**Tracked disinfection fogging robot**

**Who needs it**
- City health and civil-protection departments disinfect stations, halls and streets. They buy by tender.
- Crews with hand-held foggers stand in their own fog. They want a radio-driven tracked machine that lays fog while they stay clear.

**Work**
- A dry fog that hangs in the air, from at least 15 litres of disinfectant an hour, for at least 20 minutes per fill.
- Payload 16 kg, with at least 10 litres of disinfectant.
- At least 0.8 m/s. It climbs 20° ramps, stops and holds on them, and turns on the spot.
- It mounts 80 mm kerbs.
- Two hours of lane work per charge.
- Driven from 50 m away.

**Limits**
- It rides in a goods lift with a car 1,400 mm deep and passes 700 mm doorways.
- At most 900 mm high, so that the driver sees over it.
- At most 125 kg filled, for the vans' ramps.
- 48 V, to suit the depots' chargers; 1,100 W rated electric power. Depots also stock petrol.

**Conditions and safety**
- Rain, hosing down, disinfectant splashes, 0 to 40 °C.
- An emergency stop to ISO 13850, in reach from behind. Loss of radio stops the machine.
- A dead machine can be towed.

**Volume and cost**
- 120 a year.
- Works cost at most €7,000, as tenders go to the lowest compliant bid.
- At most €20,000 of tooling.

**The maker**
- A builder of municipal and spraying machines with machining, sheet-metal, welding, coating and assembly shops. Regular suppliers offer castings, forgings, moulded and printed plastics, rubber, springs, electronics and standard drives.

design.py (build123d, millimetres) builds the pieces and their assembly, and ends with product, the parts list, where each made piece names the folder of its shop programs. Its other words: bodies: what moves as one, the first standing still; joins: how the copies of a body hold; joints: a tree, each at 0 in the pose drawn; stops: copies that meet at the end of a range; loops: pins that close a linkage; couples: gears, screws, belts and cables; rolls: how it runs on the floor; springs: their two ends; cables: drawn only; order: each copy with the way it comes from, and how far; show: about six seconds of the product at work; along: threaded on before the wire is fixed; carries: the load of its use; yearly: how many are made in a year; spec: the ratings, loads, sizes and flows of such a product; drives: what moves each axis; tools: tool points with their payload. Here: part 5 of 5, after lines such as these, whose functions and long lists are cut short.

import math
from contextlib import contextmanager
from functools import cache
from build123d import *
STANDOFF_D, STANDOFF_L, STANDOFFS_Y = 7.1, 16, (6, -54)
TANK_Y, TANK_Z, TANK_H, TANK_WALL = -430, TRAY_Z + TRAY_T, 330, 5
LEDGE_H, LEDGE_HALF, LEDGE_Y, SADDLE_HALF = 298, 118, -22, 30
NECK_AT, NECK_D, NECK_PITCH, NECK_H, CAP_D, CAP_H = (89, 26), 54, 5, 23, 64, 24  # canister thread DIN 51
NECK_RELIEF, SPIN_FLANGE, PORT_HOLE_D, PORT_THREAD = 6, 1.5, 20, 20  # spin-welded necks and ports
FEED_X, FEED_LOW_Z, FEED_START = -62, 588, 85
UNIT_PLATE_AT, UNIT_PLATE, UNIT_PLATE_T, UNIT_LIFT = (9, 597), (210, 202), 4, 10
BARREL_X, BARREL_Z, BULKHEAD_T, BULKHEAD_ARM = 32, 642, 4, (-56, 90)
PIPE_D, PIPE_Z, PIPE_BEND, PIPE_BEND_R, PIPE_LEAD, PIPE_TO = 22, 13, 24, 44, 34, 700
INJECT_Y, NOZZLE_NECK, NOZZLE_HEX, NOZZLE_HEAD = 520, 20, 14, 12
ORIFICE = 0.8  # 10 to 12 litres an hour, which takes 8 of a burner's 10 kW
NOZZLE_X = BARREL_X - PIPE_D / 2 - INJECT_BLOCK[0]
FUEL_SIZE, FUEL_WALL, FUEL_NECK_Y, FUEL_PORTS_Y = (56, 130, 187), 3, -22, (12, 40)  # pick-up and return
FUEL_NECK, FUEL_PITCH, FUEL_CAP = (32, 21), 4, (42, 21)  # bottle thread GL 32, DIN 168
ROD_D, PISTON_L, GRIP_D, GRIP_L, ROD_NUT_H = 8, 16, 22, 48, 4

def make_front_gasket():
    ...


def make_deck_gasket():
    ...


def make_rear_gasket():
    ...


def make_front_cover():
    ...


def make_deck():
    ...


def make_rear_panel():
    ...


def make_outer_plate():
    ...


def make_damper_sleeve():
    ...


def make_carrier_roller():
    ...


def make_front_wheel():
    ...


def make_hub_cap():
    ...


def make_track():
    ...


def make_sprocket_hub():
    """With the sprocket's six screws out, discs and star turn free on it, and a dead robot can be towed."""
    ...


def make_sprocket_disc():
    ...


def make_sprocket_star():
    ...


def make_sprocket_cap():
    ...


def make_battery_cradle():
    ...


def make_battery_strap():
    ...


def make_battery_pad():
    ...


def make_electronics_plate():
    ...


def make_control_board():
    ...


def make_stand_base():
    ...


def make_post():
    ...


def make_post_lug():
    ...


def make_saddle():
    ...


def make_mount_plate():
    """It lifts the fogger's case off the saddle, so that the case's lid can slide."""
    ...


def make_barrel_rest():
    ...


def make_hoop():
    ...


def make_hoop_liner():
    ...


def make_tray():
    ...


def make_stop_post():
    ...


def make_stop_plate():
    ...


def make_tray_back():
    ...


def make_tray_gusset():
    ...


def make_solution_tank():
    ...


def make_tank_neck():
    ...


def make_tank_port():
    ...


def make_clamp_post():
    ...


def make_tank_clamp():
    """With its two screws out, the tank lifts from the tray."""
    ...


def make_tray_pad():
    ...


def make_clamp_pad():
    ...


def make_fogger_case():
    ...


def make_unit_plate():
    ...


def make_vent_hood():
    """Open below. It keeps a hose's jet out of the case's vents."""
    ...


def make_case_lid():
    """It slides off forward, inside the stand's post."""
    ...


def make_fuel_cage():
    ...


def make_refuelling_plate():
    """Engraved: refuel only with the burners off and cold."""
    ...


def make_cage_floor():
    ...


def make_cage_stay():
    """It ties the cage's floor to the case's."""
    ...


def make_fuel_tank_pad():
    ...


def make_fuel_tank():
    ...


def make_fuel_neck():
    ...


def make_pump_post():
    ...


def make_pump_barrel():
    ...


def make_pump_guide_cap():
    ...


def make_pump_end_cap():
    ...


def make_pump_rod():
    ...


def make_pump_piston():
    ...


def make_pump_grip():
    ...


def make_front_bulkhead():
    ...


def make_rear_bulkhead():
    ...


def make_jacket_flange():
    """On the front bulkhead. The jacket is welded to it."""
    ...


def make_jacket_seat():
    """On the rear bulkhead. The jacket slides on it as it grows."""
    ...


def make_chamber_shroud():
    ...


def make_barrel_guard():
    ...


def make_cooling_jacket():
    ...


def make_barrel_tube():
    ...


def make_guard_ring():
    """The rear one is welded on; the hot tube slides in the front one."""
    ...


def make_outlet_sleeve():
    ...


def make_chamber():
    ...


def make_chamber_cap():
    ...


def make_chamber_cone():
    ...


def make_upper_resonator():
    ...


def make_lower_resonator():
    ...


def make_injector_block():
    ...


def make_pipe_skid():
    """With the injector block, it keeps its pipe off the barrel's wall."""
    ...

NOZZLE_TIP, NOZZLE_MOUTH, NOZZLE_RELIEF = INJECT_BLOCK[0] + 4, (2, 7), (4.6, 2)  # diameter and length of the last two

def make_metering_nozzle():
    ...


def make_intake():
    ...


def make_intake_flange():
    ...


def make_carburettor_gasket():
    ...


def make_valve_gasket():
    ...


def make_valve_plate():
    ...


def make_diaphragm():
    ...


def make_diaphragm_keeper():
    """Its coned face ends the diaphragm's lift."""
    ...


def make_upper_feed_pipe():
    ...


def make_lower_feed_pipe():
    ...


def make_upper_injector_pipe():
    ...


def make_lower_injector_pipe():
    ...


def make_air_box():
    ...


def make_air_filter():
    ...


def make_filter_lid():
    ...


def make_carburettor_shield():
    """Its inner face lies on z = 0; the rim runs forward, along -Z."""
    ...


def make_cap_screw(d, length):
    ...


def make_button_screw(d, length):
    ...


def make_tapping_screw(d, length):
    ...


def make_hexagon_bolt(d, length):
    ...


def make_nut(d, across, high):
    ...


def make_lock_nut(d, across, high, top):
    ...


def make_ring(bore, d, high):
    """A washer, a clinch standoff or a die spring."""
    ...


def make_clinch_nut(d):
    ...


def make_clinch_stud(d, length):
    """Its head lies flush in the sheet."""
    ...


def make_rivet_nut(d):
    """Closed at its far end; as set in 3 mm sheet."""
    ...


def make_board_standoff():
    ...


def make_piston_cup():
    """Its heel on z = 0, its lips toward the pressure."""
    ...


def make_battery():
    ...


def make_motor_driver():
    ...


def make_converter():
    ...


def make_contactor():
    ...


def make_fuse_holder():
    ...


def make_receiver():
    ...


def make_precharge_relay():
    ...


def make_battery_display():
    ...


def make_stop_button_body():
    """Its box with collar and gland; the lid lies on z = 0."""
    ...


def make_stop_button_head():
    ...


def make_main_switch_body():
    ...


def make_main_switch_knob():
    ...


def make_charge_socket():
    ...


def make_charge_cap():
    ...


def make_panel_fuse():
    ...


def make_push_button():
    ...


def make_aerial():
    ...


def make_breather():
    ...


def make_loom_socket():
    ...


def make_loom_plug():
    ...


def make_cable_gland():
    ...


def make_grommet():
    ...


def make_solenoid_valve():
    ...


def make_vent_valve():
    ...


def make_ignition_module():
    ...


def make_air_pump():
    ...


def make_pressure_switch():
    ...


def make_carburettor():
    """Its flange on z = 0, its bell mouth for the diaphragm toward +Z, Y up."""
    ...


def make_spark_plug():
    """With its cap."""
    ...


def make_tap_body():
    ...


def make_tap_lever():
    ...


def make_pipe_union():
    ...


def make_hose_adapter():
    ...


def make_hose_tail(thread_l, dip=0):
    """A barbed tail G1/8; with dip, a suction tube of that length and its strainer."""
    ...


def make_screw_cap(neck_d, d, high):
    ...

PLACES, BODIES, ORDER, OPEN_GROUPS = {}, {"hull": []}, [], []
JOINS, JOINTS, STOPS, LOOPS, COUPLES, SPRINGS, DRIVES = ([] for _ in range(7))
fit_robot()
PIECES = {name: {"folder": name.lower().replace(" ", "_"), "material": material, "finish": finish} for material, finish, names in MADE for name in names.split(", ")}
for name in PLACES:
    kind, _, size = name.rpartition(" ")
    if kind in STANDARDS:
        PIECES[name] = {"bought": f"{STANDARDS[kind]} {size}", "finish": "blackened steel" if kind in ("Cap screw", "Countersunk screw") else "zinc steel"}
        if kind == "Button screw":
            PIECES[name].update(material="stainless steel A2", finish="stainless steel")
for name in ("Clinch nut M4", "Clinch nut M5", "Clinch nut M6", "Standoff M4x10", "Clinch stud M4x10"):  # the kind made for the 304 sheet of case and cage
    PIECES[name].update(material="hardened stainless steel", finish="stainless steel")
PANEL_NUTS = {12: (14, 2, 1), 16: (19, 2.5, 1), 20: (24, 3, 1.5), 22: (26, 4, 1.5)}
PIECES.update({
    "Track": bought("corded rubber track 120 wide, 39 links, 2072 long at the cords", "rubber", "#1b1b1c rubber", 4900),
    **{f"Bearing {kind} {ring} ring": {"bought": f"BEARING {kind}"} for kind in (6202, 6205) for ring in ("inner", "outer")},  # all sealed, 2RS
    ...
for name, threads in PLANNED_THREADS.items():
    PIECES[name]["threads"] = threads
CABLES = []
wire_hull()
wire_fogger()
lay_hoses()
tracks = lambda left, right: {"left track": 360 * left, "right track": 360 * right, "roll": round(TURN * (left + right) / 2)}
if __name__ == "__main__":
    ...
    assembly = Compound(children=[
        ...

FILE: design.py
        *[p * make_damper_sleeve() for p in PLACES["Damper sleeve"]],  # Damper sleeve
        *[p * make_ring(6.4, 18, 1.6) for p in PLACES["Large washer M6"]],  # Large washer M6
        *[p * make_front_wheel() for p in PLACES["Front wheel"]],  # Front wheel
        *[p * make_ring(8.4, 24, 2) for p in PLACES["Large washer M8"]],  # Large washer M8
        *[p * make_carrier_roller() for p in PLACES["Carrier roller"]],  # Carrier roller
        *[p * make_hub_cap() for p in PLACES["Hub cap"]],  # Hub cap
        *[p * make_button_screw(5, 20) for p in PLACES["Button screw M5x20"]],  # Button screw M5x20
        *[p * make_cap_screw(10, 25) for p in PLACES["Cap screw M10x25"]],  # Cap screw M10x25
        *[p * make_button_screw(10, 25) for p in PLACES["Button screw M10x25"]],  # Button screw M10x25
        *[p * make_sprocket_hub() for p in PLACES["Sprocket hub"]],  # Sprocket hub
        *[p * make_sprocket_disc() for p in PLACES["Sprocket disc"]],  # Sprocket disc
        *[p * make_sprocket_star() for p in PLACES["Sprocket star"]],  # Sprocket star
        *[p * make_sprocket_cap() for p in PLACES["Sprocket cap"]],  # Sprocket cap
        *[p * make_cap_screw(8, 25) for p in PLACES["Cap screw M8x25"]],  # Cap screw M8x25
        *[p * make_track() for p in PLACES["Track"]],  # Track
        *[p * make_outer_plate() for p in PLACES["Outer plate"]],  # Outer plate
        *[p * make_button_screw(8, 12) for p in PLACES["Button screw M8x12"]],  # Button screw M8x12
        PLACES["Battery cradle"][0] * make_battery_cradle(),  # Battery cradle-1
        PLACES["Battery"][0] * make_battery(),  # Battery-1
        *[p * make_battery_strap() for p in PLACES["Battery strap"]],  # Battery strap
        *[p * make_ring(4, STANDOFF_D, STANDOFF_L) for p in PLACES["Standoff M4x16"]],  # Standoff M4x16
        *[p * make_battery_pad() for p in PLACES["Battery pad"]],  # Battery pad
        *[p * make_lock_nut(6, 10, 5.2, 7) for p in PLACES["Lock nut M6"]],  # Lock nut M6
        PLACES["Electronics plate"][0] * make_electronics_plate(),  # Electronics plate-1
        *[p * make_motor_driver() for p in PLACES["Motor driver"]],  # Motor driver
        PLACES["Converter"][0] * make_converter(),  # Converter-1
        PLACES["Contactor"][0] * make_contactor(),  # Contactor-1
        PLACES["Fuse holder"][0] * make_fuse_holder(),  # Fuse holder-1
        PLACES["Receiver"][0] * make_receiver(),  # Receiver-1
        PLACES["Precharge relay"][0] * make_precharge_relay(),  # Precharge relay-1
        *[p * make_button_screw(4, 8) for p in PLACES["Button screw M4x8"]],  # Button screw M4x8
        *[p * make_board_standoff() for p in PLACES["Board standoff"]],  # Board standoff
        *[p * make_button_screw(4, 10) for p in PLACES["Button screw M4x10"]],  # Button screw M4x10
        PLACES["Control board"][0] * make_control_board(),  # Control board-1
        *[p * make_button_screw(3, 6) for p in PLACES["Button screw M3x6"]],  # Button screw M3x6
        PLACES["Rear gasket"][0] * make_rear_gasket(),  # Rear gasket-1
        PLACES["Rear panel"][0] * make_rear_panel(),  # Rear panel-1
        PLACES["Battery display"][0] * make_battery_display(),  # Battery display-1
        *[p * make_push_button() for p in PLACES["Green button"]],  # Green button
        *[p * make_nut(12, *PANEL_NUTS[12][:2]) for p in PLACES["Panel nut M12"]],  # Panel nut M12
        PLACES["Charge socket"][0] * make_charge_socket(),  # Charge socket-1
        PLACES["Charge cap"][0] * make_charge_cap(),  # Charge cap-1
        *[p * make_panel_fuse() for p in PLACES["Panel fuse"]],  # Panel fuse
        *[p * make_nut(16, *PANEL_NUTS[16][:2]) for p in PLACES["Panel nut M16"]],  # Panel nut M16
        PLACES["Aerial"][0] * make_aerial(),  # Aerial-1
        PLACES["Breather"][0] * make_breather(),  # Breather-1
        PLACES["Main switch body"][0] * make_main_switch_body(),  # Main switch body-1
        PLACES["Main switch knob"][0] * make_main_switch_knob(),  # Main switch knob-1
        PLACES["Panel nut M22"][0] * make_nut(22, *PANEL_NUTS[22][:2]),  # Panel nut M22-1
        PLACES["Stop button body"][0] * make_stop_button_body(),  # Stop button body-1
        PLACES["Stop button head"][0] * make_stop_button_head(),  # Stop button head-1
        *[p * make_button_screw(5, 16) for p in PLACES["Button screw M5x16"]],  # Button screw M5x16
        PLACES["Front gasket"][0] * make_front_gasket(),  # Front gasket-1
        PLACES["Front cover"][0] * make_front_cover(),  # Front cover-1
        PLACES["Deck gasket"][0] * make_deck_gasket(),  # Deck gasket-1
        PLACES["Deck"][0] * make_deck(),  # Deck-1
        *[p * make_rivet_nut(8) for p in PLACES["Rivet nut M8"]],  # Rivet nut M8
        *[p * make_cable_gland() for p in PLACES["Cable gland"]],  # Cable gland
        *[p * make_nut(20, *PANEL_NUTS[20][:2]) for p in PLACES["Panel nut M20"]],  # Panel nut M20
        PLACES["Stand base"][0] * make_stand_base(),  # Stand base-1
        *[p * make_post() for p in PLACES["Post"]],  # Post
        PLACES["Saddle"][0] * make_saddle(),  # Saddle-1
        PLACES["Barrel rest"][0] * make_barrel_rest(),  # Barrel rest-1
        *[p * make_post_lug() for p in PLACES["Post lug"]],  # Post lug
        PLACES["Mount plate"][0] * make_mount_plate(),  # Mount plate-1
        PLACES["Fogger case"][0] * make_fogger_case(),  # Fogger case-1
        PLACES["Vent hood"][0] * make_vent_hood(),  # Vent hood-1
        *[p * make_clinch_nut(4) for p in PLACES["Clinch nut M4"]],  # Clinch nut M4
        *[p * make_clinch_nut(5) for p in PLACES["Clinch nut M5"]],  # Clinch nut M5
        *[p * make_clinch_nut(6) for p in PLACES["Clinch nut M6"]],  # Clinch nut M6
        *[p * make_ring(4, STANDOFF_D, UNIT_LIFT) for p in PLACES["Standoff M4x10"]],  # Standoff M4x10
        PLACES["Unit plate"][0] * make_unit_plate(),  # Unit plate-1
        *[p * make_grommet() for p in PLACES["Grommet"]],  # Grommet
        PLACES["Loom socket"][0] * make_loom_socket(),  # Loom socket-1
        PLACES["Cage stay"][0] * make_cage_stay(),  # Cage stay-1
        *[p * make_button_screw(5, 10) for p in PLACES["Button screw M5x10"]],  # Button screw M5x10
        *[p * make_pump_post() for p in PLACES["Pump post"]],  # Pump post
        PLACES["Red button"][0] * make_push_button(),  # Red button-1
        *[p * make_solenoid_valve() for p in PLACES["Solenoid valve"]],  # Solenoid valve
        PLACES["Ignition module"][0] * make_ignition_module(),  # Ignition module-1
        PLACES["Air pump"][0] * make_air_pump(),  # Air pump-1
        *[p * make_pressure_switch() for p in PLACES["Pressure switch"]],  # Pressure switch
        *[p * make_button_screw(4, 6) for p in PLACES["Button screw M4x6"]],  # Button screw M4x6
        PLACES["Front bulkhead"][0] * make_front_bulkhead(),  # Front bulkhead-1
        PLACES["Barrel tube"][0] * make_barrel_tube(),  # Barrel tube-1
        PLACES["Cooling jacket"][0] * make_cooling_jacket(),  # Cooling jacket-1
        *[p * make_guard_ring() for p in PLACES["Guard ring"]],  # Guard ring
        PLACES["Outlet sleeve"][0] * make_outlet_sleeve(),  # Outlet sleeve-1
        PLACES["Chamber shroud"][0] * make_chamber_shroud(),  # Chamber shroud-1
        PLACES["Rear bulkhead"][0] * make_rear_bulkhead(),  # Rear bulkhead-1
        PLACES["Jacket flange"][0] * make_jacket_flange(),  # Jacket flange-1
        PLACES["Jacket seat"][0] * make_jacket_seat(),  # Jacket seat-1
        *[p * make_intake() for p in PLACES["Intake"]],  # Intake
        *[p * make_intake_flange() for p in PLACES["Intake flange"]],  # Intake flange
        *[p * make_chamber() for p in PLACES["Chamber"]],  # Chamber
        *[p * make_chamber_cone() for p in PLACES["Chamber cone"]],  # Chamber cone
        *[p * make_chamber_cap() for p in PLACES["Chamber cap"]],  # Chamber cap
        PLACES["Upper resonator"][0] * make_upper_resonator(),  # Upper resonator-1
        PLACES["Lower resonator"][0] * make_lower_resonator(),  # Lower resonator-1
        *[p * make_injector_block() for p in PLACES["Injector block"]],  # Injector block
        *[p * make_pipe_skid() for p in PLACES["Pipe skid"]],  # Pipe skid
        PLACES["Barrel guard"][0] * make_barrel_guard(),  # Barrel guard-1
        *[p * make_metering_nozzle() for p in PLACES["Metering nozzle"]],  # Metering nozzle
        *[p * make_pipe_union() for p in PLACES["Pipe union"]],  # Pipe union
        *[p * make_tap_body() for p in PLACES["Tap body"]],  # Tap body
        *[p * make_tap_lever() for p in PLACES["Tap lever"]],  # Tap lever
        PLACES["Upper injector pipe"][0] * make_upper_injector_pipe(),  # Upper injector pipe-1
        PLACES["Upper feed pipe"][0] * make_upper_feed_pipe(),  # Upper feed pipe-1
        PLACES["Lower injector pipe"][0] * make_lower_injector_pipe(),  # Lower injector pipe-1
        PLACES["Lower feed pipe"][0] * make_lower_feed_pipe(),  # Lower feed pipe-1
        *[p * make_hose_adapter() for p in PLACES["Hose adapter"]],  # Hose adapter
        *[p * make_spark_plug() for p in PLACES["Spark plug"]],  # Spark plug
        *[p * make_carburettor_gasket() for p in PLACES["Carburettor gasket"]],  # Carburettor gasket
        *[p * make_carburettor() for p in PLACES["Carburettor"]],  # Carburettor
        *[p * make_valve_gasket() for p in PLACES["Valve gasket"]],  # Valve gasket
        *[p * make_valve_plate() for p in PLACES["Valve plate"]],  # Valve plate
        *[p * make_diaphragm() for p in PLACES["Diaphragm"]],  # Diaphragm
        *[p * make_diaphragm_keeper() for p in PLACES["Diaphragm keeper"]],  # Diaphragm keeper
        *[p * make_air_box() for p in PLACES["Air box"]],  # Air box
        *[p * make_cap_screw(5, 55) for p in PLACES["Cap screw M5x55"]],  # Cap screw M5x55
        *[p * make_air_filter() for p in PLACES["Air filter"]],  # Air filter
        *[p * make_filter_lid() for p in PLACES["Filter lid"]],  # Filter lid
        *[p * make_tapping_screw(3.5, 13) for p in PLACES["Tapping screw 3.5x13"]],  # Tapping screw 3.5x13
        PLACES["Carburettor shield"][0] * make_carburettor_shield(),  # Carburettor shield-1
        *[p * make_tapping_screw(3.5, 9.5) for p in PLACES["Tapping screw 3.5x9.5"]],  # Tapping screw 3.5x9.5
        PLACES["Fuel cage"][0] * make_fuel_cage(),  # Fuel cage-1
        PLACES["Refuelling plate"][0] * make_refuelling_plate(),  # Refuelling plate-1
        PLACES["Cage floor"][0] * make_cage_floor(),  # Cage floor-1
        *[p * make_clinch_stud(4, 10) for p in PLACES["Clinch stud M4x10"]],  # Clinch stud M4x10
        PLACES["Vent valve"][0] * make_vent_valve(),  # Vent valve-1
        *[p * make_lock_nut(4, 7, 3.2, 5) for p in PLACES["Lock nut M4"]],  # Lock nut M4
        PLACES["Fuel tank pad"][0] * make_fuel_tank_pad(),  # Fuel tank pad-1
        PLACES["Fuel tank"][0] * make_fuel_tank(),  # Fuel tank-1
        PLACES["Fuel neck"][0] * make_fuel_neck(),  # Fuel neck-1
        *[p * make_tank_port() for p in PLACES["Tank port"]],  # Tank port
        PLACES["Fuel lance"][0] * make_hose_tail(PORT_THREAD, FUEL_SIZE[2] - 7),  # Fuel lance-1
        PLACES["Fuel cap"][0] * make_screw_cap(FUEL_NECK[0], *FUEL_CAP),  # Fuel cap-1
        *[p * make_button_screw(6, 12) for p in PLACES["Button screw M6x12"]],  # Button screw M6x12
        PLACES["Hoop"][0] * make_hoop(),  # Hoop-1
        PLACES["Hoop liner"][0] * make_hoop_liner(),  # Hoop liner-1
        *[p * make_cap_screw(6, 16) for p in PLACES["Cap screw M6x16"]],  # Cap screw M6x16
        PLACES["Pump barrel"][0] * make_pump_barrel(),  # Pump barrel-1
        PLACES["Pump end cap"][0] * make_pump_end_cap(),  # Pump end cap-1
        PLACES["Check valve"][0] * make_hose_tail(7),  # Check valve-1
        PLACES["Pump rod"][0] * make_pump_rod(),  # Pump rod-1
        *[p * make_nut(8, 13, ROD_NUT_H) for p in PLACES["Thin nut M8"]],  # Thin nut M8
        PLACES["Pump piston"][0] * make_pump_piston(),  # Pump piston-1
        PLACES["Piston cup"][0] * make_piston_cup(),  # Piston cup-1
        PLACES["Pump guide cap"][0] * make_pump_guide_cap(),  # Pump guide cap-1
        PLACES["Pump grip"][0] * make_pump_grip(),  # Pump grip-1
        PLACES["Case lid"][0] * make_case_lid(),  # Case lid-1
        PLACES["Loom plug"][0] * make_loom_plug(),  # Loom plug-1
        PLACES["Tray"][0] * make_tray(),  # Tray-1
        PLACES["Tray back"][0] * make_tray_back(),  # Tray back-1
        *[p * make_tray_gusset() for p in PLACES["Tray gusset"]],  # Tray gusset
        PLACES["Stop post"][0] * make_stop_post(),  # Stop post-1
        PLACES["Stop plate"][0] * make_stop_plate(),  # Stop plate-1
        *[p * make_tray_pad() for p in PLACES["Tray pad"]],  # Tray pad
        PLACES["Clamp post"][0] * make_clamp_post(),  # Clamp post-1
        *[p * make_hexagon_bolt(8, 16) for p in PLACES["Hexagon bolt M8x16"]],  # Hexagon bolt M8x16
        PLACES["Solution tank"][0] * make_solution_tank(),  # Solution tank-1
        *[p * make_tank_neck() for p in PLACES["Tank neck"]],  # Tank neck
        *[p * make_hose_tail(PORT_THREAD, LEDGE_H - 8) for p in PLACES["Solution lance"]],  # Solution lance
        *[p * make_hose_tail(PORT_THREAD) for p in PLACES["Air tail"]],  # Air tail
        *[p * make_screw_cap(NECK_D, CAP_D, CAP_H) for p in PLACES["Tank cap"]],  # Tank cap
        PLACES["Tank clamp"][0] * make_tank_clamp(),  # Tank clamp-1
        PLACES["Clamp pad"][0] * make_clamp_pad(),  # Clamp pad-1
    ])

product = {
    "name": "Tracked disinfection fogging robot",
    "yearly": 120,
    "pieces": PIECES,
    "bodies": BODIES,
    "joins": JOINS,
    "joints": JOINTS,
    "stops": STOPS,
    "loops": LOOPS,
    "couples": COUPLES,
    "springs": SPRINGS,
    "drives": DRIVES,
    "tools": [{"on": "Tray-1", "at": [0, TANK_Y, TANK_Z + TANK_H / 2], "payload_kg": 16}],
    "carries": [{"on": ["Tray-1"], "newtons": 160}],
    "rolls": {"along": [0, 1, 0], "wheels": []},
    "cables": CABLES,
    "order": ORDER,
    "show": [
        {"move": {"pump": 180}, "seconds": 0.7},
        {"move": {"pump": 0, "upper tap": -90}, "seconds": 0.7},
        {"move": tracks(2, 2), "seconds": 2},
        {"move": tracks(2.5, 1.5), "seconds": 1},
        {"move": tracks(0, 0), "seconds": 2},
    ],
    "spec": {
        "grams": 84000,
        "volts": 48,
        "watts": 1100,
        "loads": [{"in": "Solution tank-1", "bar": 0.4}],
        "flows": [{"of": "water", "bar": 0.4, "in": [FEED_X, FEED_START + 2, FEED_LOW_Z], "out": [NOZZLE_X + NOZZLE_TIP - 1, INJECT_Y, BARREL_Z - PIPE_Z], "open": {"lower tap": 0}, "shut": {"lower tap": -90}, "bore": ORIFICE}],
    },
}
